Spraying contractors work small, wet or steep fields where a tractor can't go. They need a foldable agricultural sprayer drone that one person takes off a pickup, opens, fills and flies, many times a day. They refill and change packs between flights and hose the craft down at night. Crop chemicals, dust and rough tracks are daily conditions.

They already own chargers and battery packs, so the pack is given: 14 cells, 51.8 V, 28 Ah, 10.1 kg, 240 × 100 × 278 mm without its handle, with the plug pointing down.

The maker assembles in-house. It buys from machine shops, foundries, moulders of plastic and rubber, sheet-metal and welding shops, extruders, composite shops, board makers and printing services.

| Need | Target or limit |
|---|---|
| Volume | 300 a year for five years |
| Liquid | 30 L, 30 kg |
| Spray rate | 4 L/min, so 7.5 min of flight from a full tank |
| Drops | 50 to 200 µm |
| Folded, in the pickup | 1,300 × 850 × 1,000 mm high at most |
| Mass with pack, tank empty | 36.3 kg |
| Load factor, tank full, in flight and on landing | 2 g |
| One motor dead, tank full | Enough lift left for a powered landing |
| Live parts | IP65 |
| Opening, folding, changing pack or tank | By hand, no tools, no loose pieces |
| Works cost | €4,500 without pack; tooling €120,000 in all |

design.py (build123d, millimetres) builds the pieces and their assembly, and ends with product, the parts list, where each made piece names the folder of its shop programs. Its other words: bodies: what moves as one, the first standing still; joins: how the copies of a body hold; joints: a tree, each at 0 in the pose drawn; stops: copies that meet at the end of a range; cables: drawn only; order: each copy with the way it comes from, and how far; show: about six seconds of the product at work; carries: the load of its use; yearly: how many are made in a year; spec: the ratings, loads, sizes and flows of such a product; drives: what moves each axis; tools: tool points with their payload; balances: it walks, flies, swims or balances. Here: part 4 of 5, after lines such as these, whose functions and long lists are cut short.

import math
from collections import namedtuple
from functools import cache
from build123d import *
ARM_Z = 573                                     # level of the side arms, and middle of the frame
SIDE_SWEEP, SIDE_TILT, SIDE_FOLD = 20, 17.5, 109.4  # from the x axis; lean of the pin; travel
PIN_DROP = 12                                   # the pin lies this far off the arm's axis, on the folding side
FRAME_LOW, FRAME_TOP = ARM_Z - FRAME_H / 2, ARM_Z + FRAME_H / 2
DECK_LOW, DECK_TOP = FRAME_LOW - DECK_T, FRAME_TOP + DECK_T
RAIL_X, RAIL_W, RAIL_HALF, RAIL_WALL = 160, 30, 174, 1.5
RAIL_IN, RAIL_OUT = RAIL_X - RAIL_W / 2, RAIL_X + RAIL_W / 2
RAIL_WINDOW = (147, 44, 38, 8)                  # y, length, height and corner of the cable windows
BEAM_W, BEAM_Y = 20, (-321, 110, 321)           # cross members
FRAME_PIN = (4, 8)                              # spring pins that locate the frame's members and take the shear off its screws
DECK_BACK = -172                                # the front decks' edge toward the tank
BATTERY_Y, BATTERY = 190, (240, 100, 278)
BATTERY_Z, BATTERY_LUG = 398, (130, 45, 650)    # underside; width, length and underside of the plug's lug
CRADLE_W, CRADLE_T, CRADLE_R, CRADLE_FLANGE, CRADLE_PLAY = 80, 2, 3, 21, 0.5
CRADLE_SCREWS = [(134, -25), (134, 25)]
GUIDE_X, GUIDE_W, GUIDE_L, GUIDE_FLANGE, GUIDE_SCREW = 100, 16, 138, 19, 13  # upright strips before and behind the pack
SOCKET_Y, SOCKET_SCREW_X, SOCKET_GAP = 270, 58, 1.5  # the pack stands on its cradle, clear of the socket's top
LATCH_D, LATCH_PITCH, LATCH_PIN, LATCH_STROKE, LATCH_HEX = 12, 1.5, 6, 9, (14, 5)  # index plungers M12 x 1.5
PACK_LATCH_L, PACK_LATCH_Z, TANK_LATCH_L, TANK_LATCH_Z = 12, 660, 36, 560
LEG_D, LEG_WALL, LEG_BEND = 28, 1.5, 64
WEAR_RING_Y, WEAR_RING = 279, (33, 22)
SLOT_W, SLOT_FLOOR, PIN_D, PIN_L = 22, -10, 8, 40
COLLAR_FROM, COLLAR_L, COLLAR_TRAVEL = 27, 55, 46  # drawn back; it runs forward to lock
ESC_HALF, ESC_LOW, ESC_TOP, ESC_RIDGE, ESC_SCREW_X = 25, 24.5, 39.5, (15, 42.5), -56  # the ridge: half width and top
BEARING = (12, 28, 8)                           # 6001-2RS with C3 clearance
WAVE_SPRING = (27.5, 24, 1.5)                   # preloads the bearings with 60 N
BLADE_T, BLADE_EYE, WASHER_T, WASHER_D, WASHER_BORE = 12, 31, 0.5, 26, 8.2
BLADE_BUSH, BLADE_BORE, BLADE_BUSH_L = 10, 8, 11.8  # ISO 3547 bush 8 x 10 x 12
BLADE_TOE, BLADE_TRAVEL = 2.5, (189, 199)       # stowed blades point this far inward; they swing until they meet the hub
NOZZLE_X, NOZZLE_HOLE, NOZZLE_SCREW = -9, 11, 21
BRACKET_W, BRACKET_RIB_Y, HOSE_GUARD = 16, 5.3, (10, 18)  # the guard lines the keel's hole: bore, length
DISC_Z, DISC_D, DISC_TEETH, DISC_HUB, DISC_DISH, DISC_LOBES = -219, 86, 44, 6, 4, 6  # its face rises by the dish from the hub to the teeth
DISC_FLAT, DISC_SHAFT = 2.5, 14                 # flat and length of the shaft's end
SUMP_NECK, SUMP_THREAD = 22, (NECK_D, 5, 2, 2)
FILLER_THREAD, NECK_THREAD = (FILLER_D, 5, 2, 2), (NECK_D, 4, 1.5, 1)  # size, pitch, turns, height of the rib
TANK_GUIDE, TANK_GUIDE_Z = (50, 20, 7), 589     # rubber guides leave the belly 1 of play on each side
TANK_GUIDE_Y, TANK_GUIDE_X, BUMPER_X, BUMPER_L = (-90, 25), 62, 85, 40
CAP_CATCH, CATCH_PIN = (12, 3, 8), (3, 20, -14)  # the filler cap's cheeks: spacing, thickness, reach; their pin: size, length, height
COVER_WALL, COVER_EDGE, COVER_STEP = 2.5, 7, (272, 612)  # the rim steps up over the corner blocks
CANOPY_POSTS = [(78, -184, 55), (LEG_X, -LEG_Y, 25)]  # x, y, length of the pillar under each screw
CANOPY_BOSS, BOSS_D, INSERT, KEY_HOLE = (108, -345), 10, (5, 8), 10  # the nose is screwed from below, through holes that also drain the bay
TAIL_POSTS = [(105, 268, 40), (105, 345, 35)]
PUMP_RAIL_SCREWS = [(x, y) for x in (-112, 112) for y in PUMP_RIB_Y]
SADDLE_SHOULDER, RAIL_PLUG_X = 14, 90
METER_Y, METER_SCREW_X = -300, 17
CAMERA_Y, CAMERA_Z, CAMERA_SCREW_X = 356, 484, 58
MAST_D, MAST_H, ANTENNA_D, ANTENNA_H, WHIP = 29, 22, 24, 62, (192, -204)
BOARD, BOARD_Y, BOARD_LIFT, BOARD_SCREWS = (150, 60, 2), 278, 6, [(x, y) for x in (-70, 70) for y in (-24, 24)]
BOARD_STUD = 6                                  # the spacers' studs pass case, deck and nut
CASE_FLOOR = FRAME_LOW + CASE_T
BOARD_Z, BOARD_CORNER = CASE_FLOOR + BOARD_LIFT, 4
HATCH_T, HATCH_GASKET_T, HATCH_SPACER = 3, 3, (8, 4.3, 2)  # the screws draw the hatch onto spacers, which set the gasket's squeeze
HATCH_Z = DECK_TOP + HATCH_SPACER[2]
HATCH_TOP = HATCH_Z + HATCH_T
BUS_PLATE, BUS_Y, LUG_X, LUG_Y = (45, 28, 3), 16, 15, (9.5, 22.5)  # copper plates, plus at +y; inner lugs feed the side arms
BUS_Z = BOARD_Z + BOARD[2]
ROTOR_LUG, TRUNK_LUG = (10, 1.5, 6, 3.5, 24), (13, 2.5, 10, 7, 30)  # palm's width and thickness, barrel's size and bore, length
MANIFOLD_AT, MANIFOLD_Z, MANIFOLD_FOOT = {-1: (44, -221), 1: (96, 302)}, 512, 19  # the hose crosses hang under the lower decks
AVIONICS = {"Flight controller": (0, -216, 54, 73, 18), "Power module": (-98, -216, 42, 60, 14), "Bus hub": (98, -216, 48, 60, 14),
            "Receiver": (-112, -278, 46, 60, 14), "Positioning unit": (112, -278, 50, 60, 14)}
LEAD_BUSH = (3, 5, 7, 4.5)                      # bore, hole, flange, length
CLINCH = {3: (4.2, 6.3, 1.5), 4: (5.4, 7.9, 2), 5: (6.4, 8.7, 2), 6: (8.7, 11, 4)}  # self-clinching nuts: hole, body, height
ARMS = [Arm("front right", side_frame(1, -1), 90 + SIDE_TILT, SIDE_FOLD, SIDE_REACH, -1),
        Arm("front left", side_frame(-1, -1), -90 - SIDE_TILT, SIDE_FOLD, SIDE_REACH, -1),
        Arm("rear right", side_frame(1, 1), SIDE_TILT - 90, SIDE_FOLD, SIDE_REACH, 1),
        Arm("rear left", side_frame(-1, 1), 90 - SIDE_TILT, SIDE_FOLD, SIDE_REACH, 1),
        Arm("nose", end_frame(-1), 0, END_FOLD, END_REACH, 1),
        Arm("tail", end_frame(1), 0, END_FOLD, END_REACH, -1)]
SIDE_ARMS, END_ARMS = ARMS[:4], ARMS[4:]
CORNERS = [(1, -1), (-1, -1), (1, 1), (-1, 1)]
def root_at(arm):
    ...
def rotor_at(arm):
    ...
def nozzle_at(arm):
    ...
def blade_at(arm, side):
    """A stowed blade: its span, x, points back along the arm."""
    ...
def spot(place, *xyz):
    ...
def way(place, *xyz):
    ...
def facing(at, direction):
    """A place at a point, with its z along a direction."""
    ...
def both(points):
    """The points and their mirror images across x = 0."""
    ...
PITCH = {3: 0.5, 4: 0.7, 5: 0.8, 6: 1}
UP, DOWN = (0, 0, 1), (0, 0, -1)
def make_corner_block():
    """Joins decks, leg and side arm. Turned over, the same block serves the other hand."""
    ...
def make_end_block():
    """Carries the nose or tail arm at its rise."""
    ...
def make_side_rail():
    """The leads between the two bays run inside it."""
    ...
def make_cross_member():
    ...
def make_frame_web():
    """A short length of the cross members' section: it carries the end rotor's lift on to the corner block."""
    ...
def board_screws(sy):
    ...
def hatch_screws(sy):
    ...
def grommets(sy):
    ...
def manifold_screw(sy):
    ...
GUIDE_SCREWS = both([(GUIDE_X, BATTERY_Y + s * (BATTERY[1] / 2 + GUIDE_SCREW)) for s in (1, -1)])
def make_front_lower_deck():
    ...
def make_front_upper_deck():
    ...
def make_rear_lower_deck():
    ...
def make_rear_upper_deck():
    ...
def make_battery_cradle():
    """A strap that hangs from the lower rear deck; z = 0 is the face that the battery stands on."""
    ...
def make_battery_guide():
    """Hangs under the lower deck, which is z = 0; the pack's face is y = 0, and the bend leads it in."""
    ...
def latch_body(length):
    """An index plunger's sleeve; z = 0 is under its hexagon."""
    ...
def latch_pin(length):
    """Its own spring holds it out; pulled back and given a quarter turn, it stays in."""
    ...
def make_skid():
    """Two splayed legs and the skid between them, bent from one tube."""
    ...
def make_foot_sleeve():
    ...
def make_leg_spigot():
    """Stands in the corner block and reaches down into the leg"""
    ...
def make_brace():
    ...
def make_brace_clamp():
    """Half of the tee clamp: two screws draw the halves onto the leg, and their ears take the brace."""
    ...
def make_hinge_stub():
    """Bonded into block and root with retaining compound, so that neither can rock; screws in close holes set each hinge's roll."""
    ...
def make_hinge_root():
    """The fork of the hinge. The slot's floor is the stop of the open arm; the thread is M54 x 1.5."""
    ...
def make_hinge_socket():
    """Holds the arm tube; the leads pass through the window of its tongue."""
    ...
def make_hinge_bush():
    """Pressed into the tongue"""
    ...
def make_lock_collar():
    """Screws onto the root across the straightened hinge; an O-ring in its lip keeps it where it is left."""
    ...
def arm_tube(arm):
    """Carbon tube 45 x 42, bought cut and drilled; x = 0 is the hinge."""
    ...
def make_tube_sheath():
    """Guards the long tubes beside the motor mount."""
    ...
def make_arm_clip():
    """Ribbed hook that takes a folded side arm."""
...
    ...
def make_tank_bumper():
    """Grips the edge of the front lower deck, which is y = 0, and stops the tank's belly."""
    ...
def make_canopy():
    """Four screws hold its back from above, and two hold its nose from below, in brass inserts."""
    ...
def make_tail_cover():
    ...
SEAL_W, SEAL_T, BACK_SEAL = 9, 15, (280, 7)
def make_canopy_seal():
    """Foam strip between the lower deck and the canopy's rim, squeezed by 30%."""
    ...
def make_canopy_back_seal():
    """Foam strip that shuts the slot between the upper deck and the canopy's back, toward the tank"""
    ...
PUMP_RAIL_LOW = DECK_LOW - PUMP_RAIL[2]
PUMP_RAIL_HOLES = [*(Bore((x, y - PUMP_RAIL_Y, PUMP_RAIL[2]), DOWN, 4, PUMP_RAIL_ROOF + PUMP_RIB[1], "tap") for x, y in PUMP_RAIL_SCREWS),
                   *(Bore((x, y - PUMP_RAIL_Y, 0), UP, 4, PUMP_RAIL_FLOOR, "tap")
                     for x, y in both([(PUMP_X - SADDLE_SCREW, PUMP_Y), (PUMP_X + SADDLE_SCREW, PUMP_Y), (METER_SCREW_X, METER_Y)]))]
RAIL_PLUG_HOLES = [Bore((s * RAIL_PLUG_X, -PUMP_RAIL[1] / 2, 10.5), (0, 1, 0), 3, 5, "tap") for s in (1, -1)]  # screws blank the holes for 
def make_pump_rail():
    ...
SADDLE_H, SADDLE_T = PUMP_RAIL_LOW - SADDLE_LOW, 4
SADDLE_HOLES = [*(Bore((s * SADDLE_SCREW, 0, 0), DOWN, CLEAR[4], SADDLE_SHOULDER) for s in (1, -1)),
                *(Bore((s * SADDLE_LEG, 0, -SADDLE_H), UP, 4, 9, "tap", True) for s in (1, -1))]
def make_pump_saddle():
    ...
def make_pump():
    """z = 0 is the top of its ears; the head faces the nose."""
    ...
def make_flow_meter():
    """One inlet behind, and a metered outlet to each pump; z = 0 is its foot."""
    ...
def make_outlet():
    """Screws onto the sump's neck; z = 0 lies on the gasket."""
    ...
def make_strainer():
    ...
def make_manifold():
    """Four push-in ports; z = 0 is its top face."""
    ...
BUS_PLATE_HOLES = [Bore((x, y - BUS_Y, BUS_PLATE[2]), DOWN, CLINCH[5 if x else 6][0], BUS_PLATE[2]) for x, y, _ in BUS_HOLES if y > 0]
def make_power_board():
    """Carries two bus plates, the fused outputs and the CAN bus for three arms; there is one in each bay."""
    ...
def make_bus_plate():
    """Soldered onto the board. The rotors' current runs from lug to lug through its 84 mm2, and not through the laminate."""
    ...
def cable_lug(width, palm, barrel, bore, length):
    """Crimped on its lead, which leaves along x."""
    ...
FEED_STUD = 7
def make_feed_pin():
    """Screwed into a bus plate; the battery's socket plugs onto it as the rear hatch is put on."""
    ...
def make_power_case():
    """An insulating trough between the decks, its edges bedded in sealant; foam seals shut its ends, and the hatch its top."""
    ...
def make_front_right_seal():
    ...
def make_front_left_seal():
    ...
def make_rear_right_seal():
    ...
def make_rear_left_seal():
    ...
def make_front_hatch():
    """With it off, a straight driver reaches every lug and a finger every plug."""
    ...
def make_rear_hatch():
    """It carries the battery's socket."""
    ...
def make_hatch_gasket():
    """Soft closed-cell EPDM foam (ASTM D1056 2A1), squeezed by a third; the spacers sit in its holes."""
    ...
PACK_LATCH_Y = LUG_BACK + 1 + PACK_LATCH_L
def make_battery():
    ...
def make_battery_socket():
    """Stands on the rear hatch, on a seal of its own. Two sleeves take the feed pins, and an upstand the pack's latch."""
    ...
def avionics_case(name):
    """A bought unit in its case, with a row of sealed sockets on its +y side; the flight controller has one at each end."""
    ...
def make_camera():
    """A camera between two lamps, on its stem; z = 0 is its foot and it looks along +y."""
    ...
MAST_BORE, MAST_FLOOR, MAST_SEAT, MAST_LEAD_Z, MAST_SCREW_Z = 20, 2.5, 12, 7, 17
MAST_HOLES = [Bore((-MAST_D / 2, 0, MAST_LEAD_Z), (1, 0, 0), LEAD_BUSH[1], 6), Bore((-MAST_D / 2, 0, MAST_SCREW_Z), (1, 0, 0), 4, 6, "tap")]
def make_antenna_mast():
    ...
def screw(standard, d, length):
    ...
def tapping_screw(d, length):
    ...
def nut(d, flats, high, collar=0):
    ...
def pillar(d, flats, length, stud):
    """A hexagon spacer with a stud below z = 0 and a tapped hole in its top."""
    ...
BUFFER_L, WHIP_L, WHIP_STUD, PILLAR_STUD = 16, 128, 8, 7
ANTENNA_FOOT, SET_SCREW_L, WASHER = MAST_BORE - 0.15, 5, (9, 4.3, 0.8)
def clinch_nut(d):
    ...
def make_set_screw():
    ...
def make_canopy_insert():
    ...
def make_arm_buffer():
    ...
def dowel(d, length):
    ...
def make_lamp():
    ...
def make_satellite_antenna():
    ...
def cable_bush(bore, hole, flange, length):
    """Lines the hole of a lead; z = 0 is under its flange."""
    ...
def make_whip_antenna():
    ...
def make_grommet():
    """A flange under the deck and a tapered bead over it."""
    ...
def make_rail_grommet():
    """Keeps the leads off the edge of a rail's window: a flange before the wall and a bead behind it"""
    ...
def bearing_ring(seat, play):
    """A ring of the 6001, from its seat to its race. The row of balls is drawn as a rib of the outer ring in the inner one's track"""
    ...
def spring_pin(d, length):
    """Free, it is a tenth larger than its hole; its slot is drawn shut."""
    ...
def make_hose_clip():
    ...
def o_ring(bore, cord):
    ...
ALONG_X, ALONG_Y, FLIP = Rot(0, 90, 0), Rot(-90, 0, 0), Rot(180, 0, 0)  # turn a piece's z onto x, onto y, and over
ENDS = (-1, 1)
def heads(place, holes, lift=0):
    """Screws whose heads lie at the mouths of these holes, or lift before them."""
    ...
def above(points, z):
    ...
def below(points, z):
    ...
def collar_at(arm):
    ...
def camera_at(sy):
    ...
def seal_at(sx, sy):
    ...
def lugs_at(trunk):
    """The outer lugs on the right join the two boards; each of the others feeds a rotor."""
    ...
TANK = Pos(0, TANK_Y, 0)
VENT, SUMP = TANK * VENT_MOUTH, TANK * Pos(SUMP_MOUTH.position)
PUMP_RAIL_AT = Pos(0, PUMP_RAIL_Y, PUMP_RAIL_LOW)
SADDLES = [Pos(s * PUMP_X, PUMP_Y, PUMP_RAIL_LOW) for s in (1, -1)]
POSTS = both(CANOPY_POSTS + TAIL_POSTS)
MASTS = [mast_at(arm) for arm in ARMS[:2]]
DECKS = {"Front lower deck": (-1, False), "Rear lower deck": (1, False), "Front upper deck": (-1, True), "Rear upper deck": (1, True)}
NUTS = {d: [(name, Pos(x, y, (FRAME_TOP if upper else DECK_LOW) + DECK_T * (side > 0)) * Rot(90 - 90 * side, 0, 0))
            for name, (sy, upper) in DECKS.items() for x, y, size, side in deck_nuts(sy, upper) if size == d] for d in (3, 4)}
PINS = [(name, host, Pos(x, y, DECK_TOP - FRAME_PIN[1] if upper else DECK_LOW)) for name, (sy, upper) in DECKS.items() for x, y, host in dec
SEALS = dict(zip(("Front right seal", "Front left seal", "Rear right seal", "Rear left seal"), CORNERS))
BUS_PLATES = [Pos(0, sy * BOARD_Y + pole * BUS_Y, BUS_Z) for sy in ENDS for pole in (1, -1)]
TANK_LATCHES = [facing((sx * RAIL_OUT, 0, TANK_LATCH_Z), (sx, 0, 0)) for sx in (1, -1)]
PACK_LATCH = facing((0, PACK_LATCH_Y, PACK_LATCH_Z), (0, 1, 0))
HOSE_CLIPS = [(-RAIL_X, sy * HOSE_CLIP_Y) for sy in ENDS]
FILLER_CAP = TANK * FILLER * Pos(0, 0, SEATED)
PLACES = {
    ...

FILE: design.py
    "Tank guide": [*(Plane((x, y, TANK_GUIDE_Z), x_dir=(0, 1, 0), z_dir=(-x, 0, 0)).location for x, y in both([(RAIL_IN, y) for y in TANK_GUIDE_Y])),
                   *(Pos(x, y, TANK_GUIDE_Z) * Rot(90, 0, 0) for x, y in both([(TANK_GUIDE_X, BEAM_Y[1] - BEAM_W / 2)]))],
    "Tank bumper": above(both([(BUMPER_X, DECK_BACK)]), DECK_LOW),
    "Tank latch": TANK_LATCHES, "Tank latch pin": TANK_LATCHES, "Latch nut": [p * Pos(0, 0, -RAIL_W) * FLIP for p in TANK_LATCHES],
    "Filler cap": [FILLER_CAP], "Catch pin": [FILLER_CAP * facing(h.at, h.along) for h in CATCH_HOLES],
    "Filler gasket": [TANK * FILLER * Pos(0, 0, -GASKET_SQUEEZE)], "Strainer": [TANK * FILLER],
    "Vent cap": [VENT * Pos(0, 0, SEATED)], "Vent valve": [VENT * Pos(0, 0, SEATED)], "Outlet": [SUMP * Pos(0, 0, -SEATED)],
    "Neck gasket": [VENT * Pos(0, 0, -GASKET_SQUEEZE), SUMP * Pos(0, 0, -SEATED)],
    "Canopy": [Location()], "Tail cover": [Location()],
    "Canopy insert": below(both([CANOPY_BOSS]), DECK_TOP), "Canopy screw": below(both([CANOPY_BOSS]), FRAME_TOP),
    "Canopy seal": [Pos(0, 0, FRAME_LOW), Pos(0, 0, FRAME_LOW + SEAL_T) * Rot(0, 180, 0)],
    "Canopy back seal": [Pos(0, DECK_BACK - BACK_SEAL[1] / 2, DECK_TOP)],
    **{f"Pillar {length}": above(both([(x, y)]), DECK_TOP) for x, y, length in CANOPY_POSTS + TAIL_POSTS},
    "Cover screw": [Pos(x, y, DECK_TOP + length + COVER_WALL) for x, y, length in POSTS],
    "Battery cradle": [Pos(0, BATTERY_Y, BATTERY_Z)], "Battery": [Pos(0, BATTERY_Y, BATTERY_Z)],
    "Cradle screw": above(both([(x, BATTERY_Y + y) for x, y in CRADLE_SCREWS]), FRAME_LOW + CRADLE_T),
    "Battery guide": [Pos(0, BATTERY_Y, DECK_LOW) * Rot(0, 0, turn) * Pos(x, y) for turn in (0, 180) for x, y in both([(GUIDE_X, BATTERY[1] / 2)])],
    "Guide screw": below(GUIDE_SCREWS, DECK_LOW - CRADLE_T),
    "Battery socket": [Pos(0, SOCKET_Y, HATCH_TOP)], "Battery socket screw": above(both([(SOCKET_SCREW_X, SOCKET_Y)]), HATCH_TOP + 4),
    "Pack latch": [PACK_LATCH], "Pack latch pin": [PACK_LATCH],
    "Power case": [Pos(0, sy * BOARD_Y, FRAME_LOW) for sy in ENDS], **{name: [seal_at(*corner)] for name, corner in SEALS.items()},
    "Power board": [Pos(0, sy * BOARD_Y, BOARD_Z) for sy in ENDS],
    "Board spacer": above(board_screws(-1) + board_screws(1), CASE_FLOOR),
    "Board screw": above(board_screws(-1) + board_screws(1), BUS_Z),
    "Bus plate": BUS_PLATES, "Feed pin": [p * Pos(0, 0, BUS_PLATE[2]) for p in BUS_PLATES[2:]],
    **{f"Bus nut M{d}": [plate * p for plate in BUS_PLATES for p in below([h.at for h in BUS_PLATE_HOLES if h.d == CLINCH[d][0]], 0)] for d in (5, 6)},
    "Rotor lug": lugs_at(False), "Trunk lug": lugs_at(True),
    "Lug screw": [p * Pos(0, 0, lug[1]) for lug in (ROTOR_LUG, TRUNK_LUG) for p in lugs_at(lug is TRUNK_LUG)],
    "Hatch gasket": [Pos(0, sy * BOARD_Y, DECK_TOP) for sy in ENDS], "Hatch spacer": above(hatch_screws(-1) + hatch_screws(1), DECK_TOP),
    "Front hatch": [Pos(0, -BOARD_Y, HATCH_Z)], "Rear hatch": [Pos(0, BOARD_Y, HATCH_Z)],
    "Hatch nut": below(both([(SOCKET_SCREW_X, SOCKET_Y)]), HATCH_Z), "Hatch screw": above(hatch_screws(-1) + hatch_screws(1), HATCH_TOP),
    "Manifold": [Pos(*MANIFOLD_AT[sy], DECK_LOW) * Rot(0, 0, 90 + 90 * sy) for sy in ENDS],
    "Manifold screw": above([manifold_screw(sy) for sy in ENDS], FRAME_LOW),
    "Hose clip": above(HOSE_CLIPS, FRAME_LOW), "Hose clip screw": below(HOSE_CLIPS, FRAME_LOW - 2),
    **{name: [Pos(x, y, DECK_TOP) * Rot(0, 0, math.copysign(90, x))] for name, (x, y, *_) in AVIONICS.items()},
    "Antenna mast": MASTS, "Satellite antenna": MASTS,
    "Mast screw": [mast * Pos(0, 0, MAST_FLOOR) for mast in MASTS],
    "Antenna screw": [p for mast in MASTS for p in heads(mast, MAST_HOLES[1:], SET_SCREW_L - (MAST_D - ANTENNA_FOOT) / 2)],
    "Lead bush": [*(p for mast in MASTS for p in heads(mast, MAST_HOLES[:1])), *above(both([WHIP]), DECK_TOP)],
    "Whip antenna": above(both([WHIP]), DECK_LOW), "Antenna nut": above(both([WHIP]), FRAME_LOW),
    "Grommet": above(grommets(-1) + grommets(1), DECK_LOW),
    "Rail grommet": [Plane((sx * RAIL_IN, sy * RAIL_WINDOW[0], ARM_Z), x_dir=(0, 1, 0), z_dir=(sx, 0, 0)).location for sx in (1, -1) for sy in ENDS],
    "Camera": [camera_at(sy) for sy in ENDS],
    "Camera screw": below(both([(CAMERA_SCREW_X, sy * CAMERA_Y) for sy in ENDS]), DECK_LOW - 3),
    "Pump rail": [PUMP_RAIL_AT], "Pump rail screw": above(PUMP_RAIL_SCREWS, FRAME_LOW),
    "Pump saddle": SADDLES, "Pump": [p * Pos(0, 0, -SADDLE_H) for p in SADDLES],
    "Flow meter": [Pos(0, METER_Y, PUMP_RAIL_LOW)],
    "Saddle screw": heads(PUMP_RAIL_AT, PUMP_RAIL_HOLES[4:8], SADDLE_SHOULDER), "Meter screw": heads(PUMP_RAIL_AT, PUMP_RAIL_HOLES[8:], 4),
    "Blanking screw": heads(PUMP_RAIL_AT, RAIL_PLUG_HOLES),
    "Pump screw": [p for saddle in SADDLES for p in heads(saddle, SADDLE_HOLES[2:], 4)],
    **{name: [rotor_at(arm) for arm in ARMS] for name in ("Motor mount", "Speed controller", "Motor base", "Motor shaft", "Stator", "Magnet ring", "Bell lid")},
}
# All that go into metal without a lock nut have medium threadlocker. It cracks PC and ASA, so screws and studs through these have a nylon patch.
SCREWS = {  # sizes
    "Lower deck screw": ("ISO7380", 4, 8), "Upper deck screw": ("ISO7380", 4, 8), "Stub screw": ("ISO7380", 5, 16), "End stub screw": ("ISO7380", 5, 14),
    "Spigot screw": ("ISO7380", 4, 10),
    "Leg screw": ("ISO7380", 4, 6), "Brace screw": ("ISO4762", 4, 30), "Clip screw": ("ISO7380", 5, 20),
    "Root screw": ("ISO7380", 4, 12), "Socket screw": ("ISO7380", 4, 6), "Mount screw": ("ISO4762", 4, 16), "Base screw": ("ISO10642", 4, 8),
    "Shaft screw": ("ISO10642", 5, 16), "Hub screw": ("ISO4762", 4, 14), "Pivot bolt": ("ISO4762", 5, 25), "Lamp screw": ("ISO4762", 3, 8),
    "Bracket screw": ("ISO4762", 4, 12), "Cone screw": ("ISO7380", 3, 6), "Cover screw": ("ISO7380", 4, 10), "Cradle screw": ("ISO7380", 4, 6),
    "Battery socket screw": ("ISO7380", 4, 10), "Board screw": ("ISO7380", 3, 6), "Manifold screw": ("ISO7380", 4, 8), "Mast screw": ("ISO7380", 5, 18),
    "Canopy screw": ("ISO4762", 4, 10), "Camera screw": ("ISO7380", 3, 8), "Pump rail screw": ("ISO7380", 4, 8), "Saddle screw": ("ISO7380", 4, 20),
    "Pump screw": ("ISO4762", 4, 12), "Meter screw": ("ISO7380", 4, 8), "Blanking screw": ("ISO7380", 3, 5), "Peg screw": ("ISO7380", 4, 6),
    "Controller screw": ("ISO7380", 3, 10), "Guide screw": ("ISO7380", 4, 8), "Lug screw": ("ISO4762", 5, 8), "Hatch screw": ("ISO7380", 4, 10),
    "Hose clip screw": ("ISO7380", 4, 8)}


def copies(name, shape=None):
    shape = screw(*SCREWS[name]) if shape is None else shape
    return [Compound.cast(shape.wrapped.Moved(place.wrapped)) for place in PLACES[name]]


if __name__ == "__main__":
    assembly = Compound(children=[
        *copies("Front lower deck", make_front_lower_deck()),  # Front lower deck
        *copies("Rear lower deck", make_rear_lower_deck()),  # Rear lower deck
        *copies("Front upper deck", make_front_upper_deck()),  # Front upper deck
        *copies("Rear upper deck", make_rear_upper_deck()),  # Rear upper deck
        *copies("Corner block", make_corner_block()),  # Corner block
        *copies("End block", make_end_block()),  # End block
        *copies("Side rail", make_side_rail()),  # Side rail
        *copies("Cross member", make_cross_member()),  # Cross member
        *copies("Frame web", make_frame_web()),  # Frame web
        *copies("Hinge stub", make_hinge_stub()),  # Hinge stub
        *copies("Leg spigot", make_leg_spigot()),  # Leg spigot
        *copies("Skid", make_skid()),  # Skid
        *copies("Foot sleeve", make_foot_sleeve()),  # Foot sleeve
        *copies("Brace", make_brace()),  # Brace
        *copies("Brace clamp", make_brace_clamp()),  # Brace clamp
        *copies("Arm clip", make_arm_clip()),  # Arm clip
        *copies("Clip liner", make_clip_liner()),  # Clip liner
        *copies("Hinge root", make_hinge_root()),  # Hinge root
        *copies("Hinge socket", make_hinge_socket()),  # Hinge socket

        *copies("Hinge bush", make_hinge_bush()),  # Hinge bush
        *copies("Lock collar", make_lock_collar()),  # Lock collar
        *copies("Tube sheath", make_tube_sheath()),  # Tube sheath
        *copies("Motor mount", make_motor_mount()),  # Motor mount
        *copies("Speed controller", make_speed_controller()),  # Speed controller
        *copies("Motor base", make_motor_base()),  # Motor base
        *copies("Motor shaft", make_motor_shaft()),  # Motor shaft
        *copies("Stator", make_stator()),  # Stator
        *copies("Magnet ring", make_magnet_ring()),  # Magnet ring
        *copies("Bell lid", make_bell_lid()),  # Bell lid
        *copies("Propeller hub", make_propeller_hub()),  # Propeller hub
        *copies("Hub plate", make_hub_plate()),  # Hub plate
        *copies("Pivot sleeve", make_pivot_sleeve()),  # Pivot sleeve
        *copies("Right blade", make_right_blade()),  # Right blade
        *copies("Left blade", make_left_blade()),  # Left blade
        *copies("Lamp cap", make_lamp_cap()),  # Lamp cap
        *copies("Nozzle bracket", make_nozzle_bracket()),  # Nozzle bracket
        *copies("Nozzle stalk", make_nozzle_stalk()),  # Nozzle stalk
        *copies("Nozzle cone", make_nozzle_cone()),  # Nozzle cone
        *copies("Nozzle barrel", make_nozzle_barrel()),  # Nozzle barrel
        *copies("Spinner case", make_spinner_case()),  # Spinner case
        *copies("Spinner shaft", make_spinner_shaft()),  # Spinner shaft
        *copies("Spray disc", make_spray_disc()),  # Spray disc
        *copies("Tank", make_tank()),  # Tank
        *copies("Tank pad", make_tank_pad()),  # Tank pad
        *copies("Tank guide", make_tank_guide()),  # Tank guide
        *copies("Tank bumper", make_tank_bumper()),  # Tank bumper
        *copies("Filler cap", make_filler_cap()),  # Filler cap
        *copies("Filler gasket", make_filler_gasket()),  # Filler gasket
        *copies("Strainer", make_strainer()),  # Strainer
        *copies("Vent cap", make_vent_cap()),  # Vent cap
        *copies("Vent valve", make_vent_valve()),  # Vent valve
        *copies("Outlet", make_outlet()),  # Outlet
        *copies("Neck gasket", make_neck_gasket()),  # Neck gasket
        *copies("Canopy", make_canopy()),  # Canopy
        *copies("Tail cover", make_tail_cover()),  # Tail cover
        *copies("Canopy seal", make_canopy_seal()),  # Canopy seal
        *copies("Canopy back seal", make_canopy_back_seal()),  # Canopy back seal
        *copies("Battery guide", make_battery_guide()),  # Battery guide
        *copies("Battery cradle", make_battery_cradle()),  # Battery cradle
        *copies("Battery", make_battery()),  # Battery
        *copies("Battery socket", make_battery_socket()),  # Battery socket
        *copies("Power board", make_power_board()),  # Power board
        *copies("Bus plate", make_bus_plate()),  # Bus plate
        *copies("Feed pin", make_feed_pin()),  # Feed pin
        *copies("Power case", make_power_case()),  # Power case
        *copies("Front right seal", make_front_right_seal()),  # Front right seal
        *copies("Front left seal", make_front_left_seal()),  # Front left seal
        *copies("Rear right seal", make_rear_right_seal()),  # Rear right seal
        *copies("Rear left seal", make_rear_left_seal()),  # Rear left seal
        *copies("Front hatch", make_front_hatch()),  # Front hatch
        *copies("Rear hatch", make_rear_hatch()),  # Rear hatch
        *copies("Hatch gasket", make_hatch_gasket()),  # Hatch gasket
        *copies("Hatch spacer", flat_ring(*HATCH_SPACER)),  # Hatch spacer
        *copies("Rotor lug", cable_lug(*ROTOR_LUG)),  # Rotor lug
        *copies("Trunk lug", cable_lug(*TRUNK_LUG)),  # Trunk lug
        *copies("Manifold", make_manifold()),  # Manifold
        *copies("Antenna mast", make_antenna_mast()),  # Antenna mast
        *copies("Camera", make_camera()),  # Camera
        *copies("Pump rail", make_pump_rail()),  # Pump rail
        *copies("Pump saddle", make_pump_saddle()),  # Pump saddle
        *copies("Pump", make_pump()),  # Pump
        *copies("Flow meter", make_flow_meter()),  # Flow meter
        *copies("Grommet", make_grommet()),  # Grommet
        *copies("Rail grommet", make_rail_grommet()),  # Rail grommet
        *copies("Side tube", arm_tube(SIDE_ARMS[0])),  # Side tube
        *copies("End tube", arm_tube(END_ARMS[0])),  # End tube
        *copies("Arm buffer", make_arm_buffer()),  # Arm buffer
        *copies("Lead bush", cable_bush(*LEAD_BUSH)),  # Lead bush
        *copies("Hose clip", make_hose_clip()),  # Hose clip
        *copies("Frame pin", spring_pin(*FRAME_PIN)),  # Frame pin
        *copies("Catch pin", spring_pin(*CATCH_PIN[:2])),  # Catch pin
        *copies("Tank latch", latch_body(TANK_LATCH_L)),  # Tank latch
        *copies("Tank latch pin", latch_pin(TANK_LATCH_L)),  # Tank latch pin
        *copies("Latch nut", nut(LATCH_D, 18, 6)),  # Latch nut
        *copies("Pack latch", latch_body(PACK_LATCH_L)),  # Pack latch
        *copies("Pack latch pin", latch_pin(PACK_LATCH_L)),  # Pack latch pin
        *copies("Wave spring", flat_ring(*WAVE_SPRING)),  # Wave spring
        *copies("Blade bush", flat_ring(BLADE_BUSH, BLADE_BORE, BLADE_BUSH_L)),  # Blade bush
        *copies("Hose guard", flat_ring(NOZZLE_HOLE - 0.05, *HOSE_GUARD)),  # Hose guard
        *copies("Bearing spacer", make_bearing_spacer()),  # Bearing spacer
        *copies("Blade pad", make_blade_pad()),  # Blade pad
        *copies("Deck nut M3", clinch_nut(3)),  # Deck nut M3
        *copies("Deck nut M4", clinch_nut(4)),  # Deck nut M4
        *copies("Hatch nut", clinch_nut(4)),  # Hatch nut
        *copies("Bus nut M5", clinch_nut(5)),  # Bus nut M5
        *copies("Bus nut M6", clinch_nut(6)),  # Bus nut M6
        *copies("Pin screw", make_set_screw()),  # Pin screw
        *copies("Antenna screw", make_set_screw()),  # Antenna screw
        *copies("Canopy insert", make_canopy_insert()),  # Canopy insert
        *copies("Brace washer", flat_ring(*WASHER)),  # Brace washer
        *copies("Wear ring", flat_ring(WEAR_RING[0], LEG_D, WEAR_RING[1])),  # Wear ring
        *copies("Brace nut", nut(4, 7, 3.2, 1.8)),  # Brace nut
        *copies("Clamp screw", tapping_screw(3.5, 13)),  # Clamp screw
        *copies("Disc nut", nut(6, 10, 5.2, 1.8)),  # Disc nut
        *copies("Antenna nut", nut(6, 10, 3)),  # Antenna nut
        *copies("Hinge pin", dowel(PIN_D, PIN_L)),  # Hinge pin
        *copies("Collar ring", o_ring(48, 2)),  # Collar ring
        *copies("Bearing outer ring", bearing_ring(BEARING[1], 0.05)),  # Bearing outer ring
        *copies("Bearing inner ring", bearing_ring(BEARING[0], 0)),  # Bearing inner ring
        *copies("Blade washer", flat_ring(WASHER_D, WASHER_BORE, WASHER_T)),  # Blade washer
        *copies("Lamp", make_lamp()),  # Lamp
        *copies("Pillar 55", pillar(4, 7, 55, PILLAR_STUD)),  # Pillar 55
        *copies("Pillar 25", pillar(4, 7, 25, PILLAR_STUD)),  # Pillar 25
        *copies("Pillar 40", pillar(4, 7, 40, PILLAR_STUD)),  # Pillar 40
        *copies("Pillar 35", pillar(4, 7, 35, PILLAR_STUD)),  # Pillar 35
        *copies("Board spacer", pillar(3, 5.5, BOARD_LIFT, BOARD_STUD)),  # Board spacer
        *copies("Flight controller", avionics_case("Flight controller")),  # Flight controller
        *copies("Power module", avionics_case("Power module")),  # Power module
        *copies("Bus hub", avionics_case("Bus hub")),  # Bus hub
        *copies("Receiver", avionics_case("Receiver")),  # Receiver
        *copies("Positioning unit", avionics_case("Positioning unit")),  # Positioning unit
        *copies("Satellite antenna", make_satellite_antenna()),  # Satellite antenna
        *copies("Whip antenna", make_whip_antenna()),  # Whip antenna
        *copies("Lower deck screw"),  # Lower deck screw
        *copies("Upper deck screw"),  # Upper deck screw
        *copies("Stub screw"),  # Stub screw
        *copies("End stub screw"),  # End stub screw
        *copies("Spigot screw"),  # Spigot screw
        *copies("Leg screw"),  # Leg screw
        *copies("Brace screw"),  # Brace screw
        *copies("Clip screw"),  # Clip screw
        *copies("Root screw"),  # Root screw
        *copies("Socket screw"),  # Socket screw
        *copies("Mount screw"),  # Mount screw
        *copies("Base screw"),  # Base screw
        *copies("Shaft screw"),  # Shaft screw
        *copies("Hub screw"),  # Hub screw
        *copies("Pivot bolt"),  # Pivot bolt
        *copies("Lamp screw"),  # Lamp screw
        *copies("Bracket screw"),  # Bracket screw
        *copies("Cone screw"),  # Cone screw
        *copies("Cover screw"),  # Cover screw
        *copies("Cradle screw"),  # Cradle screw
        *copies("Battery socket screw"),  # Battery socket screw
        *copies("Board screw"),  # Board screw
        *copies("Manifold screw"),  # Manifold screw
        *copies("Mast screw"),  # Mast screw
        *copies("Canopy screw"),  # Canopy screw
        *copies("Camera screw"),  # Camera screw
        *copies("Pump rail screw"),  # Pump rail screw
        *copies("Saddle screw"),  # Saddle screw
        *copies("Pump screw"),  # Pump screw
        *copies("Meter screw"),  # Meter screw
        *copies("Blanking screw"),  # Blanking screw
        *copies("Peg screw"),  # Peg screw
        *copies("Controller screw"),  # Controller screw
        *copies("Guide screw"),  # Guide screw
        *copies("Lug screw"),  # Lug screw
        *copies("Hatch screw"),  # Hatch screw
        *copies("Hose clip screw"),  # Hose clip screw
    ])


# ================================================================ the product
def every(*names):
    return [f"{name}-{k + 1}" for name in names for k in range(len(PLACES[name]))]


def share(i, *names, of=len(ARMS)):
    """The copies of these pieces that belong to the i-th arm, or to the i-th of another number of like groups."""
    return [copy for name in names for n in [len(PLACES[name]) // of] for copy in every(name)[i * n:(i + 1) * n]]


def one(i, name):
    return f"{name}-{i + 1}"


def tube_of(i):
    return one(i, "Side tube") if ARMS[i].roll else one(i - len(SIDE_ARMS), "End tube")


def blades_of(i):
    hand = ARMS[i].hand
    return share(sum(arm.hand == hand for arm in ARMS[:i]), "Right blade" if hand > 0 else "Left blade", of=len(ARMS) // 2)


def clip_of(i):
    """A side arm lies in the clip at the other end of its rail."""
    return (i + 2) % 4


def thread(male, d, pitch, start, end):
    return {"male": male, "d": d, "pitch": pitch, "from": list(start), "to": list(end)}


def made(name, material, finish, **more):
    return name, {"folder": name.lower().replace(" ", "_"), "material": material, "finish": finish, **more}


def bought(name, what, finish, material, grams, **more):
    return name, {"bought": what, "finish": finish, "material": material, "grams": grams, **more}


ALU, PROFILE, HARD_ALU, NYLON = "aluminium 6061-T6", "aluminium 6063-T6", "aluminium 7075-T6", "PA6-GF30"
ANODISED, BLACK, DARK, STEEL = "black anodised", "#1e1f21 plastic", "#2d2e30 plastic", "stainless steel"
MOTOR, SPINNER = "frameless outrunner motor 9620, 100 rpm/V, 58.8 V 120 A", "hollow-shaft nozzle motor 2830 with driver and drip valve, 58.8 V 60 W"

PIECES = dict([
    *(made(name, ALU, ANODISED) for name in (*DECKS, "Corner block", "End block", "Side rail", "Cross member", "Frame web", "Hinge stub", "Leg spigot", "Skid",
                                             "Brace", "Tube sheath", "Motor base", "Bell lid", "Propeller hub", "Hub plate", "Nozzle stalk", "Nozzle barrel",
                                             "Antenna mast", "Front hatch", "Rear hatch")),
    *(made(name, PROFILE, ANODISED) for name in ("Motor mount", "Pump rail", "Pump saddle")),
    made("Hinge root", HARD_ALU, ANODISED), made("Hinge socket", HARD_ALU, ANODISED), made("Lock collar", ALU, ANODISED),
    made("Hinge bush", "phosphor bronze", "bronze"), made("Motor shaft", "stainless steel 303", STEEL), made("Pivot sleeve", "stainless steel 303", STEEL),
    made("Bearing spacer", "stainless steel 303", STEEL),
    *(made(name, "aluminium 5052-H32", ANODISED) for name in ("Battery cradle", "Battery guide")),
    made("Bus plate", "copper", "tin"), made("Power case", "PC V0", BLACK),
    *(made(name, NYLON, BLACK) for name in ("Brace clamp", "Arm clip", "Nozzle bracket", "Nozzle cone", "Spray disc")),
    made("Right blade", NYLON, DARK), made("Left blade", NYLON, DARK), made("Lamp cap", "PC", "clear"),
    made("Canopy", "ASA", "#e02a3a plastic"), made("Tail cover", "ASA", BLACK),
    made("Tank", "HDPE", "#dcdcdc plastic"), made("Filler cap", "PP", DARK), made("Vent cap", "PP", "#e4e4e4 plastic"),
    *(made(name, "rubber EPDM", "black rubber") for name in ("Clip liner", "Blade pad", "Filler gasket", "Neck gasket", "Tank pad", "Tank guide")),
    *(made(name, "foam", "black rubber") for name in ("Canopy seal", "Canopy back seal", "Hatch gasket", *SEALS)), made("Power board", "FR4", "black plastic"),
    bought("Side tube", "roll-wrapped carbon tube 45 x 42, 750 long, drilled", BLACK, "carbon fibre", 238),
    bought("End tube", "roll-wrapped carbon tube 45 x 42, 448 long, drilled", BLACK, "carbon fibre", 143),
    bought("Foot sleeve", "rubber foam tube 28 x 4", "black rubber", "rubber", 30),
    bought("Wear ring", "rubber sleeve 28 x 33 x 22", "black rubber", "rubber", 6),
    bought("Arm buffer", "rubber buffer 12 x 16 with M4 stud", "black rubber", "rubber", 3, threads=[thread(True, 4, PITCH[4], (0, 0, 0), (0, 0, -8))]),
    bought("Grommet", "EPDM grommet 8 x 12 x 2", "black rubber", "rubber", 0.7),
    bought("Rail grommet", "EPDM grommet edging for 1.5 mm sheet, 150 long", "black rubber", "rubber EPDM", 1.7),
    bought("Lead bush", "silicone cable bush 3 x 5 x 4.5", "black rubber", "silicone", 0.1),
    bought("Tank bumper", "EPDM edge bumper profile for 2 mm sheet, 40 long", "black rubber", "rubber EPDM", 5),
    bought("Hose clip", "nylon screw-on clip for 6 mm hose", BLACK, "PA6", 1.3),
    bought("Vent valve", "FKM duckbill check valve for a 6 mm spigot, opens at 5 mbar", "black rubber", "rubber FKM", 0.8),
    bought("Frame pin", "spring pin ISO 8752 4 x 8, stainless", STEEL, "stainless steel", 0.5),
    bought("Catch pin", "spring pin ISO 8752 3 x 20, stainless", STEEL, "stainless steel", 0.7),
    bought("Wave spring", "bearing preload wave spring for a 28 bore, 3 free, 60 N at 1.5", STEEL, "stainless spring steel", 1),
    bought("Blade bush", "steel-backed PTFE plain bush ISO 3547 8 x 10 x 12", STEEL, "steel", 2.4),
    *(bought(name + part, f"index plunger M12 x 1.5 x {length} with rest position, pin 6, stroke 9", finish, "stainless steel", grams, **more)
      for name, length, weights in (("Tank latch", TANK_LATCH_L, (26, 16)), ("Pack latch", PACK_LATCH_L, (11, 11)))
      for part, finish, grams, more in zip(("", " pin"), (STEEL, BLACK), weights,
                                           ({"threads": [thread(True, LATCH_D, LATCH_PITCH, (0, 0, 0), (0, 0, -length))]}, {}))),
    bought("Rotor lug", "tinned copper tube lug 6 mm2, M5", "tin", "copper", 3),
    bought("Trunk lug", "tinned copper tube lug 25 mm2, M5", "tin", "copper", 10),
    bought("Feed pin", "silvered copper contact pin 10 mm with M6 stud, 360 A", "silver", "copper", 49,
           threads=[thread(True, 6, PITCH[6], (0, 0, 0), (0, 0, -FEED_STUD))]),
    bought("Hose guard", "nylon protective sleeve 10 x 11 x 18", BLACK, "PA6", 0.3),
    bought("Blade washer", "PTFE washer 8.2 x 26 x 0.5", "white plastic", "PTFE", 0.4),
    bought("Stator", MOTOR, "copper", "electrical steel", 560), bought("Magnet ring", MOTOR, "blackened steel", "steel", 175),
    bought("Speed controller", "potted sensorless speed controller 58.8 V 120 A with CAN, lamp and nozzle outputs", BLACK, "epoxy", 150,
           threads=[thread(False, 3, PITCH[3], (*h.at[:2], ESC_TOP), (*h.at[:2], ESC_TOP - 6)) for h in ESC_HOLES]),
    bought("Lamp", "LED navigation lamp 12 V 2 W", "#606062 plastic", "PC", 10),
    bought("Spinner case", SPINNER, ANODISED, "aluminium", 75),
    bought("Spinner shaft", SPINNER, STEEL, "stainless steel", 11, threads=[thread(True, 6, PITCH[6], (0, 0, DISC_Z - 3), (0, 0, DISC_Z - DISC_SHAFT))]),
    bought("Pump", "brushless diaphragm pump with driver and PWM input, 58.8 V 60 W, 5 L/min", BLACK, "PA6", 388),
    bought("Flow meter", "two-channel flow meter 5 V", BLACK, "acetal", 90),
    bought("Outlet", "tank outlet elbow with strainer and shut-off coupling", BLACK, "PP", 30),
    bought("Strainer", "filler strainer basket 96", "white plastic", "PP", 22),
    bought("Manifold", "push-in hose cross 6 mm, with a brass M4 insert in its foot", BLACK, "acetal", 14,
           threads=[thread(False, 4, PITCH[4], (0, MANIFOLD_FOOT, 0), (0, MANIFOLD_FOOT, -6))]),
    bought("Battery", "lithium pack 14S 51.8 V 28 Ah with protection board, fuse and thermistor", "#3a3c40 plastic", "PC", 10100),
    bought("Battery socket", "sealed anti-spark battery socket 58.8 V 360 A, 750 A for 10 s, with floating contacts", BLACK, NYLON, 220,
           threads=[thread(False, LATCH_D, LATCH_PITCH, *((0, PACK_LATCH_Y - SOCKET_Y - y, PACK_LATCH_Z - HATCH_TOP) for y in (0, PACK_LATCH_L)))]),
    bought("Flight controller", "agricultural flight controller 5 V 5 W", "#55585c paint", "aluminium", 90),
    bought("Power module", "power module 58.8 V to 5 V and 12 V, 40 W", BLACK, "aluminium", 45),
    bought("Bus hub", "CAN and camera hub board, cased, 12 V 2 W", BLACK, "ABS", 45),
    bought("Receiver", "radio and video link 12 V 4 W", BLACK, "aluminium", 60), bought("Positioning unit", "RTK receiver 5 V 2 W", BLACK, "aluminium", 60),
    bought("Satellite antenna", "helix GNSS antenna 24 x 50", BLACK, "ABS", 18),
    bought("Whip antenna", "2.4 GHz whip antenna with M6 bulkhead stud", BLACK, "TPE", 12, threads=[thread(True, 6, 0.75, (0, 0, WHIP_STUD), (0, 0, 0))]),
    bought("Camera", "camera with two lamps 12 V 10 W", BLACK, "ABS", 110),
    *(bought(f"Pillar {length}", f"hexagon spacer M4 x {length}, male and female", "aluminium", "aluminium", length / 10,
             threads=[thread(True, 4, PITCH[4], (0, 0, 0), (0, 0, -PILLAR_STUD)), thread(False, 4, PITCH[4], (0, 0, length), (0, 0, length - 9))])
      for *_, length in CANOPY_POSTS + TAIL_POSTS),
    bought("Hatch spacer", "round spacer 4.3 x 8 x 2", "aluminium", "aluminium", 0.2),
    bought("Board spacer", "hexagon spacer M3 x 6, male and female", "brass", "brass", 1.2,
           threads=[thread(True, 3, PITCH[3], (0, 0, 0), (0, 0, -BOARD_STUD)), thread(False, 3, PITCH[3], (0, 0, BOARD_LIFT), (0, 0, 1))]),
    ("Hinge pin", {"bought": f"ISO2338 {PIN_D}x{PIN_L}", "finish": STEEL}), ("Collar ring", {"bought": "ORING 48x2"}),
    ("Bearing outer ring", {"bought": "BEARING 6001"}), ("Bearing inner ring", {"bought": "BEARING 6001"}),
    ("Clamp screw", {"bought": "TAPPING 3.5x13", "finish": STEEL}), ("Brace nut", {"bought": "ISO10511 M4", "finish": STEEL}),
    ("Antenna nut", {"bought": "ISO4035 M6x0.75", "finish": "brass"}), ("Disc nut", {"bought": "ISO7040 M6", "finish": STEEL}),
    *((name, {"bought": f"CLINCH M{d}", "finish": STEEL})
      for name, d in (("Deck nut M3", 3), ("Deck nut M4", 4), ("Hatch nut", 4), ("Bus nut M5", 5), ("Bus nut M6", 6))),
    ("Latch nut", {"bought": f"ISO4035 M{LATCH_D}x{LATCH_PITCH}", "finish": STEEL}), ("Canopy insert", {"bought": f"INSERT M4x{INSERT[1]}"}),
    *((name, {"bought": f"ISO4026 M4x{SET_SCREW_L}", "finish": STEEL}) for name in ("Pin screw", "Antenna screw")),
    ("Brace washer", {"bought": "ISO7089 M4", "finish": STEEL}),
    *((name, {"bought": f"{standard} M{d}x{length}", "finish": STEEL}) for name, (standard, d, length) in SCREWS.items())])

BODIES, JOINTS, STOPS, JOINS, DRIVES = {"frame": []}, [], [], [], []
BLADE_OPEN, UNFOLDED = 90 + BLADE_TOE, {f"{arm.name} fold": -arm.fold for arm in ARMS}
for i, arm in enumerate(ARMS):
    n, rotor = arm.name, rotor_at(arm)
    BODIES[f"{n} arm"] = [tube_of(i), *([one(i, "Tube sheath")] if arm.roll else []),
                          *share(i, "Hinge socket", "Hinge bush", "Socket screw", "Motor mount", "Mount screw", "Speed controller", "Motor base", "Base screw",
                                 "Peg screw", "Controller screw", "Stator", "Bearing outer ring", "Wave spring",
                                 "Lamp cap", "Lamp", "Lamp screw", "Hose guard", "Nozzle bracket", "Bracket screw", "Nozzle stalk", "Nozzle cone",
                                 "Nozzle barrel", "Cone screw", "Spinner case")]
    BODIES[f"{n} collar"] = share(i, "Lock collar", "Collar ring")
    BODIES[f"{n} rotor"] = share(i, "Motor shaft", "Bearing inner ring", "Bearing spacer", "Bell lid", "Magnet ring", "Shaft screw", "Propeller hub",
                                 "Hub screw", "Hub plate", "Pivot sleeve", "Pivot bolt", "Blade washer", "Blade pad")
    BODIES[f"{n} disc"] = share(i, "Spinner shaft", "Spray disc", "Disc nut")
    opened = {f"{n} fold": -arm.fold}
    rest = [one(clip_of(i), "Clip liner"), tube_of(i)] if arm.roll else [one(i - len(SIDE_ARMS), "Arm buffer"), one(i, "Lock collar")]
    # A collar slides 33 mm and is screwed home over the last 13, in nearly 9 turns; its turn and its slide are listed as free of each other
    JOINTS += [{"name": f"{n} fold", "type": "hinge", "on": "frame", "moves": f"{n} arm", "at": spot(root_at(arm), 0, 0, -PIN_DROP),
                "axis": way(root_at(arm), 0, 1, 0),
                "range": [-arm.fold, 0], "holds_by": rest if arm.roll else "hand"},
               {"name": f"{n} lock", "type": "turn-slide", "on": f"{n} arm", "moves": f"{n} collar", "at": collar_at(arm).position,
                "axis": way(collar_at(arm), *DOWN),
                "range": {"slide": [0, COLLAR_TRAVEL]}, "after": opened, "holds_by": [one(i, "Collar ring"), one(i, "Hinge socket")]},
               {"name": f"{n} rotor", "type": "hinge", "on": f"{n} arm", "moves": f"{n} rotor", "at": rotor.position, "axis": way(rotor, *UP),
                "after": {**UNFOLDED, f"{n} blade a": -BLADE_OPEN, f"{n} blade b": BLADE_OPEN}},
               {"name": f"{n} disc", "type": "hinge", "on": f"{n} arm", "moves": f"{n} disc", "at": nozzle_at(arm).position, "axis": way(rotor, *UP)}]
    for k, (side, letter) in enumerate(((1, "a"), (-1, "b"))):
        BODIES[f"{n} blade {letter}"] = [blades_of(i)[k], share(i, "Blade bush")[k]]
        JOINS.append([share(i, "Blade bush")[k], blades_of(i)[k], "press"])
        JOINTS.append({"name": f"{n} blade {letter}", "type": "hinge", "on": f"{n} rotor", "moves": f"{n} blade {letter}", "at": blade_at(arm, side).position,
                       "axis": way(rotor, *UP),
                       "range": sorted((0, -side * BLADE_TRAVEL[side != arm.hand])), "after": opened,
                       "holds_by": [share(i, "Blade washer")[2 * k], blades_of(i)[k]]})
    STOPS += [{"joint": f"{n} fold", "at": -arm.fold, "between": [one(i, "Hinge socket"), one(i, "Hinge root")]},
              {"joint": f"{n} fold", "at": 0, "between": rest}]
    DRIVES += [{"joint": f"{n} rotor", "by": share(i, "Stator", "Magnet ring"), "rated": 5.7, "peak": 11.4, "speed": 31000},
               {"joint": f"{n} disc", "by": share(i, "Spinner case", "Spinner shaft"), "rated": 0.035, "peak": 0.07, "speed": 96000}]
    JOINS += [[one(i, a), one(i, b), how] for a, b, how in (
        ("Hose guard", "Motor mount", "glue"), ("Hinge bush", "Hinge socket", "press"), ("Hinge root", "Hinge stub", "glue"), ("Stator", "Motor base", "glue"),
        ("Magnet ring", "Bell lid", "press"), ("Lamp", "Lamp cap", "glue"), ("Nozzle stalk", "Nozzle bracket", "glue"), ("Nozzle cone", "Nozzle stalk", "glue"),
        ("Spinner case", "Nozzle barrel", "glue"))]
    JOINS += [[one(i, "Hinge stub"), every("Corner block", "End block")[i], "glue"], [tube_of(i), one(i, "Hinge socket"), "glue"],
              [one(i, "Motor mount"), tube_of(i), "clamp"], [share(i, "Bearing outer ring")[0], one(i, "Motor base"), "press"],
              *([copy, one(i, "Motor shaft"), "press"] for copy in share(i, "Bearing inner ring"))]
for k in range(len(CORNERS)):
    skid = one(k % 2, "Skid")
    JOINS += [[one(k, "Tube sheath"), tube_of(k), "glue"], [one(k, "Clip liner"), one(k, "Arm clip"), "glue"], [one(k, "Foot sleeve"), skid, "glue"],
              [one(k, "Wear ring"), skid, "glue"],
              *([half, skid, "clamp"] for half in share(k, "Brace clamp", of=4))]
for k in range(2):
    JOINS += [[one(k, "Tank pad"), one(k, "Side rail"), "glue"], ["Tank-1", one(k, "Tank pad"), "rests"], [one(k, "Canopy insert"), "Canopy-1", "press"],
              [one(k, "Tank bumper"), "Front lower deck-1", "glue"], [one(k + 4, "Tank guide"), "Cross member-2", "glue"],
              *([one(k + j, "Tank guide"), one(k, "Side rail"), "glue"] for j in (0, 2)),
              *([grommet, one(k, "Side rail"), "glue"] for grommet in share(k, "Rail grommet", of=2)),
              *([plate, one(k, "Power board"), "solder"] for plate in share(k, "Bus plate", of=2)),
              *([seal, one(k, "Power case"), "glue"] for seal in every(*SEALS)[2 * k:2 * k + 2]),
              [one(k, "Canopy seal"), "Front lower deck-1", "glue"], [one(k, "Lead bush"), one(k, "Antenna mast"), "glue"],
              [one(k + 2, "Lead bush"), "Front upper deck-1", "glue"]]
CAPS = {"Filler cap-1": (FILLER, FILLER_THREAD, "Filler gasket-1"), "Vent cap-1": (VENT_MOUTH, NECK_THREAD, "Neck gasket-1"),
        "Outlet-1": (SUMP_MOUTH, SUMP_THREAD, "Neck gasket-2")}
IN_CAP = {"Filler cap-1": ["Catch pin-1"], "Vent cap-1": ["Vent valve-1"], "Outlet-1": []}
for cap, (mouth, (_, pitch, turns, _), gasket) in CAPS.items():
    n = cap[:-2].lower()
    BODIES[n] = [cap, *IN_CAP[cap]]
    JOINS += [[copy, cap, "press"] for copy in IN_CAP[cap]]
    JOINTS.append({"name": n, "type": "screw", "on": "frame", "moves": n, "at": (TANK * mouth).position, "axis": way(mouth, *UP), "pitch": pitch,
                   "range": [0, 360 * (turns + 1.5)],
                   "comes_out": True, "holds_by": [gasket, cap], **({"after": {"front right fold": -SIDE_FOLD}} if mouth is FILLER else {})})
for n, sleeve, pin, place in zip(("right tank latch", "left tank latch", "pack latch"), every("Tank latch", "Pack latch"),
                                 every("Tank latch pin", "Pack latch pin"), [*TANK_LATCHES, PACK_LATCH]):
    BODIES[n] = [pin]
    JOINTS.append({"name": n, "type": "slide", "on": "frame", "moves": n, "at": place.position, "axis": way(place, *UP), "range": [0, LATCH_STROKE],
                   "holds_by": [sleeve, pin]})
    STOPS += [{"joint": n, "at": end, "between": [pin, sleeve]} for end in (0, LATCH_STROKE)]
DECK_NUTS = {deck: [one(k, f"Deck nut M{d}") for d, nuts in NUTS.items() for k, (name, _) in enumerate(nuts) if name == deck] for deck in DECKS}
JOINS += [["Battery-1", "Battery cradle-1", "rests"], *([copy, one(0, deck), "press"] for deck, nuts in DECK_NUTS.items() for copy in nuts)]
JOINS += [[one(k, "Frame pin"), other, "press"] for k, (deck_name, host, _) in enumerate(PINS) for other in (one(0, deck_name), host)]
JOINS += [[copy, plate, "press"] for k, plate in enumerate(every("Bus plate")) for copy in share(k, "Bus nut M5", "Bus nut M6", of=len(BUS_PLATES))]
JOINS += [["Canopy back seal-1", "Front upper deck-1", "glue"], *([copy, "Rear hatch-1", "press"] for copy in every("Hatch nut"))]
JOINS += [[one(0, name), "Front upper deck-1", "glue"] for name in AVIONICS]  # they stand on adhesive damping tape, which isn't drawn


def put(names, direction=None, travel=60):
    return {"put": [names] if isinstance(names, str) else names, **({"from": list(direction), "travel": travel} if direction is not None else {})}


def along_own_z(names, travel=40):
    """Each copy comes in along its own axis, as a screw does; copies that lie alike share a step."""
    steps = {}
    for copy in names:
        name, _, k = copy.rpartition("-")
        direction = way(PLACES[name][int(k) - 1], *UP)
        steps.setdefault(tuple(round(v, 6) for v in direction), []).append(copy)
    return [put(group, direction, travel) for direction, group in steps.items()]


def group(name, steps, direction, travel):
    return [{"group": name, "steps": steps}, put(f"@{name}", direction, travel)]


def propeller_steps(i):
    up, washers = way(rotor_at(ARMS[i]), *UP), share(i, "Blade washer")
    blades = [step for copy, bush in list(zip(blades_of(i), share(i, "Blade bush")))[::-ARMS[i].hand]
              for step in group(copy.lower(), [put(copy), put(bush, up, 20)], up, 30)]
    return [put(share(i, "Propeller hub"), up, 20), put(share(i, "Hub screw"), up, 30), put(share(i, "Pivot sleeve"), up, 20), put(washers[::2], up, 20),
            *blades, put(washers[1::2], up, 20), put(share(i, "Blade pad"), up, 20), put(share(i, "Hub plate"), up, 20), put(share(i, "Pivot bolt"), up, 35)]


def arm_steps(i):
    arm = ARMS[i]
    n, out, up = arm.name, way(rotor_at(arm), 1, 0, 0), way(rotor_at(arm), *UP)
    mine = lambda *names: share(i, *names)
    outer, inner = mine("Bearing outer ring"), mine("Bearing inner ring")
    base = [put(mine("Motor base")), put([outer[0], inner[0]], -up, 20), put(mine("Motor shaft"), -up, 45), put(mine("Bearing spacer", "Wave spring"), up, 30),
            put([outer[1], inner[1]], up, 20)]
    bell = [put(mine("Bell lid")), put(mine("Magnet ring"), -up, 20)]
    lamp = [put(mine("Lamp cap")), put(mine("Lamp"), -out, 25)]
    head = [put(mine("Nozzle barrel")), put(mine("Spinner case", "Spinner shaft"), up, 60), put(mine("Nozzle cone"), up, 30),
            *along_own_z(mine("Cone screw"), 12),
            put(mine("Spray disc"), -up, 20), put(mine("Disc nut"), -up, 25)]
    steps = [put(mine("Hinge socket")), *along_own_z(mine("Hinge bush")), put(tube_of(i), out, 90),
             *group(f"{n} collar", [put(mine("Lock collar")), put(mine("Collar ring"), out, 15)], out, arm.reach + 30), *along_own_z(mine("Socket screw"), 15),
             *([put(one(i, "Tube sheath"), out, 220)] if arm.roll else []), put(mine("Motor mount"), out, 130), *along_own_z(mine("Peg screw"), 15),
             *along_own_z(mine("Mount screw"), 25), put(mine("Speed controller"), out, 130), put(mine("Controller screw"), up, 20),
             *group(f"{n} base", base, up, 20), *along_own_z(mine("Base screw"), 40), put(mine("Stator"), up, 40),
             *group(f"{n} bell", bell, up, 40), *along_own_z(mine("Shaft screw"), 25), *group(f"{n} lamp", lamp, out, 20), *along_own_z(mine("Lamp screw"), 25),
             put(mine("Hose guard"), -up, 25), put(mine("Nozzle bracket"), -up, 20), put(mine("Bracket screw"), -up, 60), put(mine("Nozzle stalk"), -up, 50),
             *group(f"{n} nozzle", head, -up, 30), *propeller_steps(i)]
    opened = {"at": list(spot(root_at(arm), 0, 0, -PIN_DROP)), "axis": list(way(root_at(arm), 0, 1, 0)), "angle": -arm.fold}
    built, fitted = group(f"{n} arm", steps, way(root_at(arm), 1, 0, 0), 60)
    return [built, {**fitted, "turn": opened}, put(mine("Hinge pin"), way(root_at(arm), 0, math.copysign(1, arm.roll), 0), 60),
            *along_own_z(mine("Pin screw"), 12)]


def skid_steps(k):
    slipped = [{"put": [copy], "along": one(k, "Skid")} for copy in every("Wear ring")[k::2] + every("Foot sleeve")[k::2]]
    return group(f"skid {k + 1}", [put(one(k, "Skid")), *slipped], DOWN, 80)


def brace_steps(k):
    front, halves = way(PLACES["Brace"][k], *UP), share(k, "Brace clamp", of=2)
    return [*along_own_z(halves[1:3], 30), put(one(k, "Brace"), front, 30), *along_own_z(halves[::3], 30)]


def pins_of(name):
    return [one(k, "Frame pin") for k, pin in enumerate(PINS) if pin[0] == name]


def deck_steps(name):
    """A lower deck gets its pins first, and they hold the members while these are screwed from below."""
    return [put(one(0, name)), *along_own_z(DECK_NUTS[name], 10), *([] if DECKS[name][1] else [put(pins_of(name), UP, 12)])]


def power_steps(k):
    case = [put(one(k, "Power case")), put(every(*SEALS)[2 * k:2 * k + 2], UP)]
    plates = [step for j in (2 * k, 2 * k + 1)
              for step in group(f"bus plate {j + 1}", [put(one(j, "Bus plate")), put(share(j, "Bus nut M5", "Bus nut M6", of=4), DOWN, 10)], UP, 15)]
    return [*group(f"power case {k + 1}", case, UP, 70), put(share(k, "Board spacer", of=2), UP, 70),
            *group(f"power board {k + 1}", [put(one(k, "Power board")), *plates], UP, 70), put(share(k, "Board screw", of=2), UP, 70)]


def cap_steps(cap):
    mouth, (_, pitch, *_), gasket = CAPS[cap]
    out, screwed = way(mouth, *UP), {"lead": pitch, "at": list((TANK * mouth).position)}
    inserts = [put(copy, way(mouth, 1, 0, 0) if mouth is FILLER else -out, 30) for copy in IN_CAP[cap]]
    *built, fitted = group(cap[:-2].lower(), [put(cap), *inserts], out, 25) if inserts else [put(cap, out, 25)]
    return [put(gasket, out, 20), *built, {**fitted, **screwed}]


def unlatched(steps, name):
    """These steps, the last of them with the pins of this name pulled back."""
    return [*steps[:-1], {**steps[-1], "aside": {pin: list(way(place, 0, 0, LATCH_STROKE)) for pin, place in zip(every(name), PLACES[name])}}]


TANK_STEPS = [put("Tank-1"), *along_own_z(["Strainer-1"], 70), *(step for cap in CAPS for step in cap_steps(cap))]
ORDER = [
    *deck_steps("Front lower deck"), put(every("Whip antenna"), DOWN, 20), put(every("Antenna nut"), UP, 20), put(every("Tank bumper"), (0, 1, 0), 20),
    put(["Corner block-1", "Corner block-2", "End block-1", "Cross member-1"], UP), put(every("Side rail"), UP, 70),
    *group("rear lower deck", deck_steps("Rear lower deck"), DOWN, 60),
    put(["Corner block-3", "Corner block-4", "End block-2", "Cross member-2", "Cross member-3"], UP, 70), put(every("Frame web"), UP, 70),
    put(every("Lower deck screw"), DOWN, 20), put(every("Grommet"), DOWN, 10),
    *(put(share(k, "Rail grommet", of=2), (-sx, 0, 0), 10) for k, sx in enumerate((1, -1))),
    put(every("Manifold", "Hose clip", "Battery guide"), DOWN, 20), put(every("Manifold screw"), UP, 70), put(every("Hose clip screw", "Guide screw"), DOWN, 150),
    *(put(one(i, "Hinge stub"), way(arm.frame, 1, 0, 0)) for i, arm in enumerate(ARMS)), put(every("Leg spigot"), UP, 130),
    put("Pump rail-1", DOWN, 20), put(every("Pump rail screw"), UP, 70), *along_own_z(every("Blanking screw"), 10),
    put("Battery cradle-1", UP, 230), put(every("Cradle screw"), UP, 70), *power_steps(0), *power_steps(1),
    *(step for name in list(DECKS)[2:] for step in (*group(name.lower(), deck_steps(name), UP, 60), put(pins_of(name), UP, 12))),
    put(every("Upper deck screw", "Spigot screw"), UP, 20), *along_own_z(every("Stub screw", "End stub screw"), 20), *along_own_z(every("Arm buffer"), 20),
    *(put(share(k, "Tank latch", "Tank latch pin", of=2), way(place, *UP)) for k, place in enumerate(TANK_LATCHES)),
    *along_own_z(every("Latch nut"), 25), *along_own_z(every("Tank guide"), 20),
    put(every("Antenna mast"), UP, 20), put(every("Mast screw"), UP), put(every("Satellite antenna"), UP, 20),
    *along_own_z(every("Lead bush", "Antenna screw"), 10),
    *skid_steps(0), *skid_steps(1), *along_own_z(every("Leg screw"), 15),
    *(step for k in range(2) for step in brace_steps(k)),
    *along_own_z(every("Brace washer"), 10), *along_own_z(every("Brace screw", "Clamp screw")), *along_own_z(every("Brace nut"), 20),

    *(step for k, (sx, sy) in enumerate(CORNERS)
      for step in group(f"clip {k + 1}", [put(one(k, "Arm clip")), put(one(k, "Clip liner"), (0, 1, 0), 20)], (sx, 0, 0), 60)),
    *along_own_z(every("Clip screw"), 30),
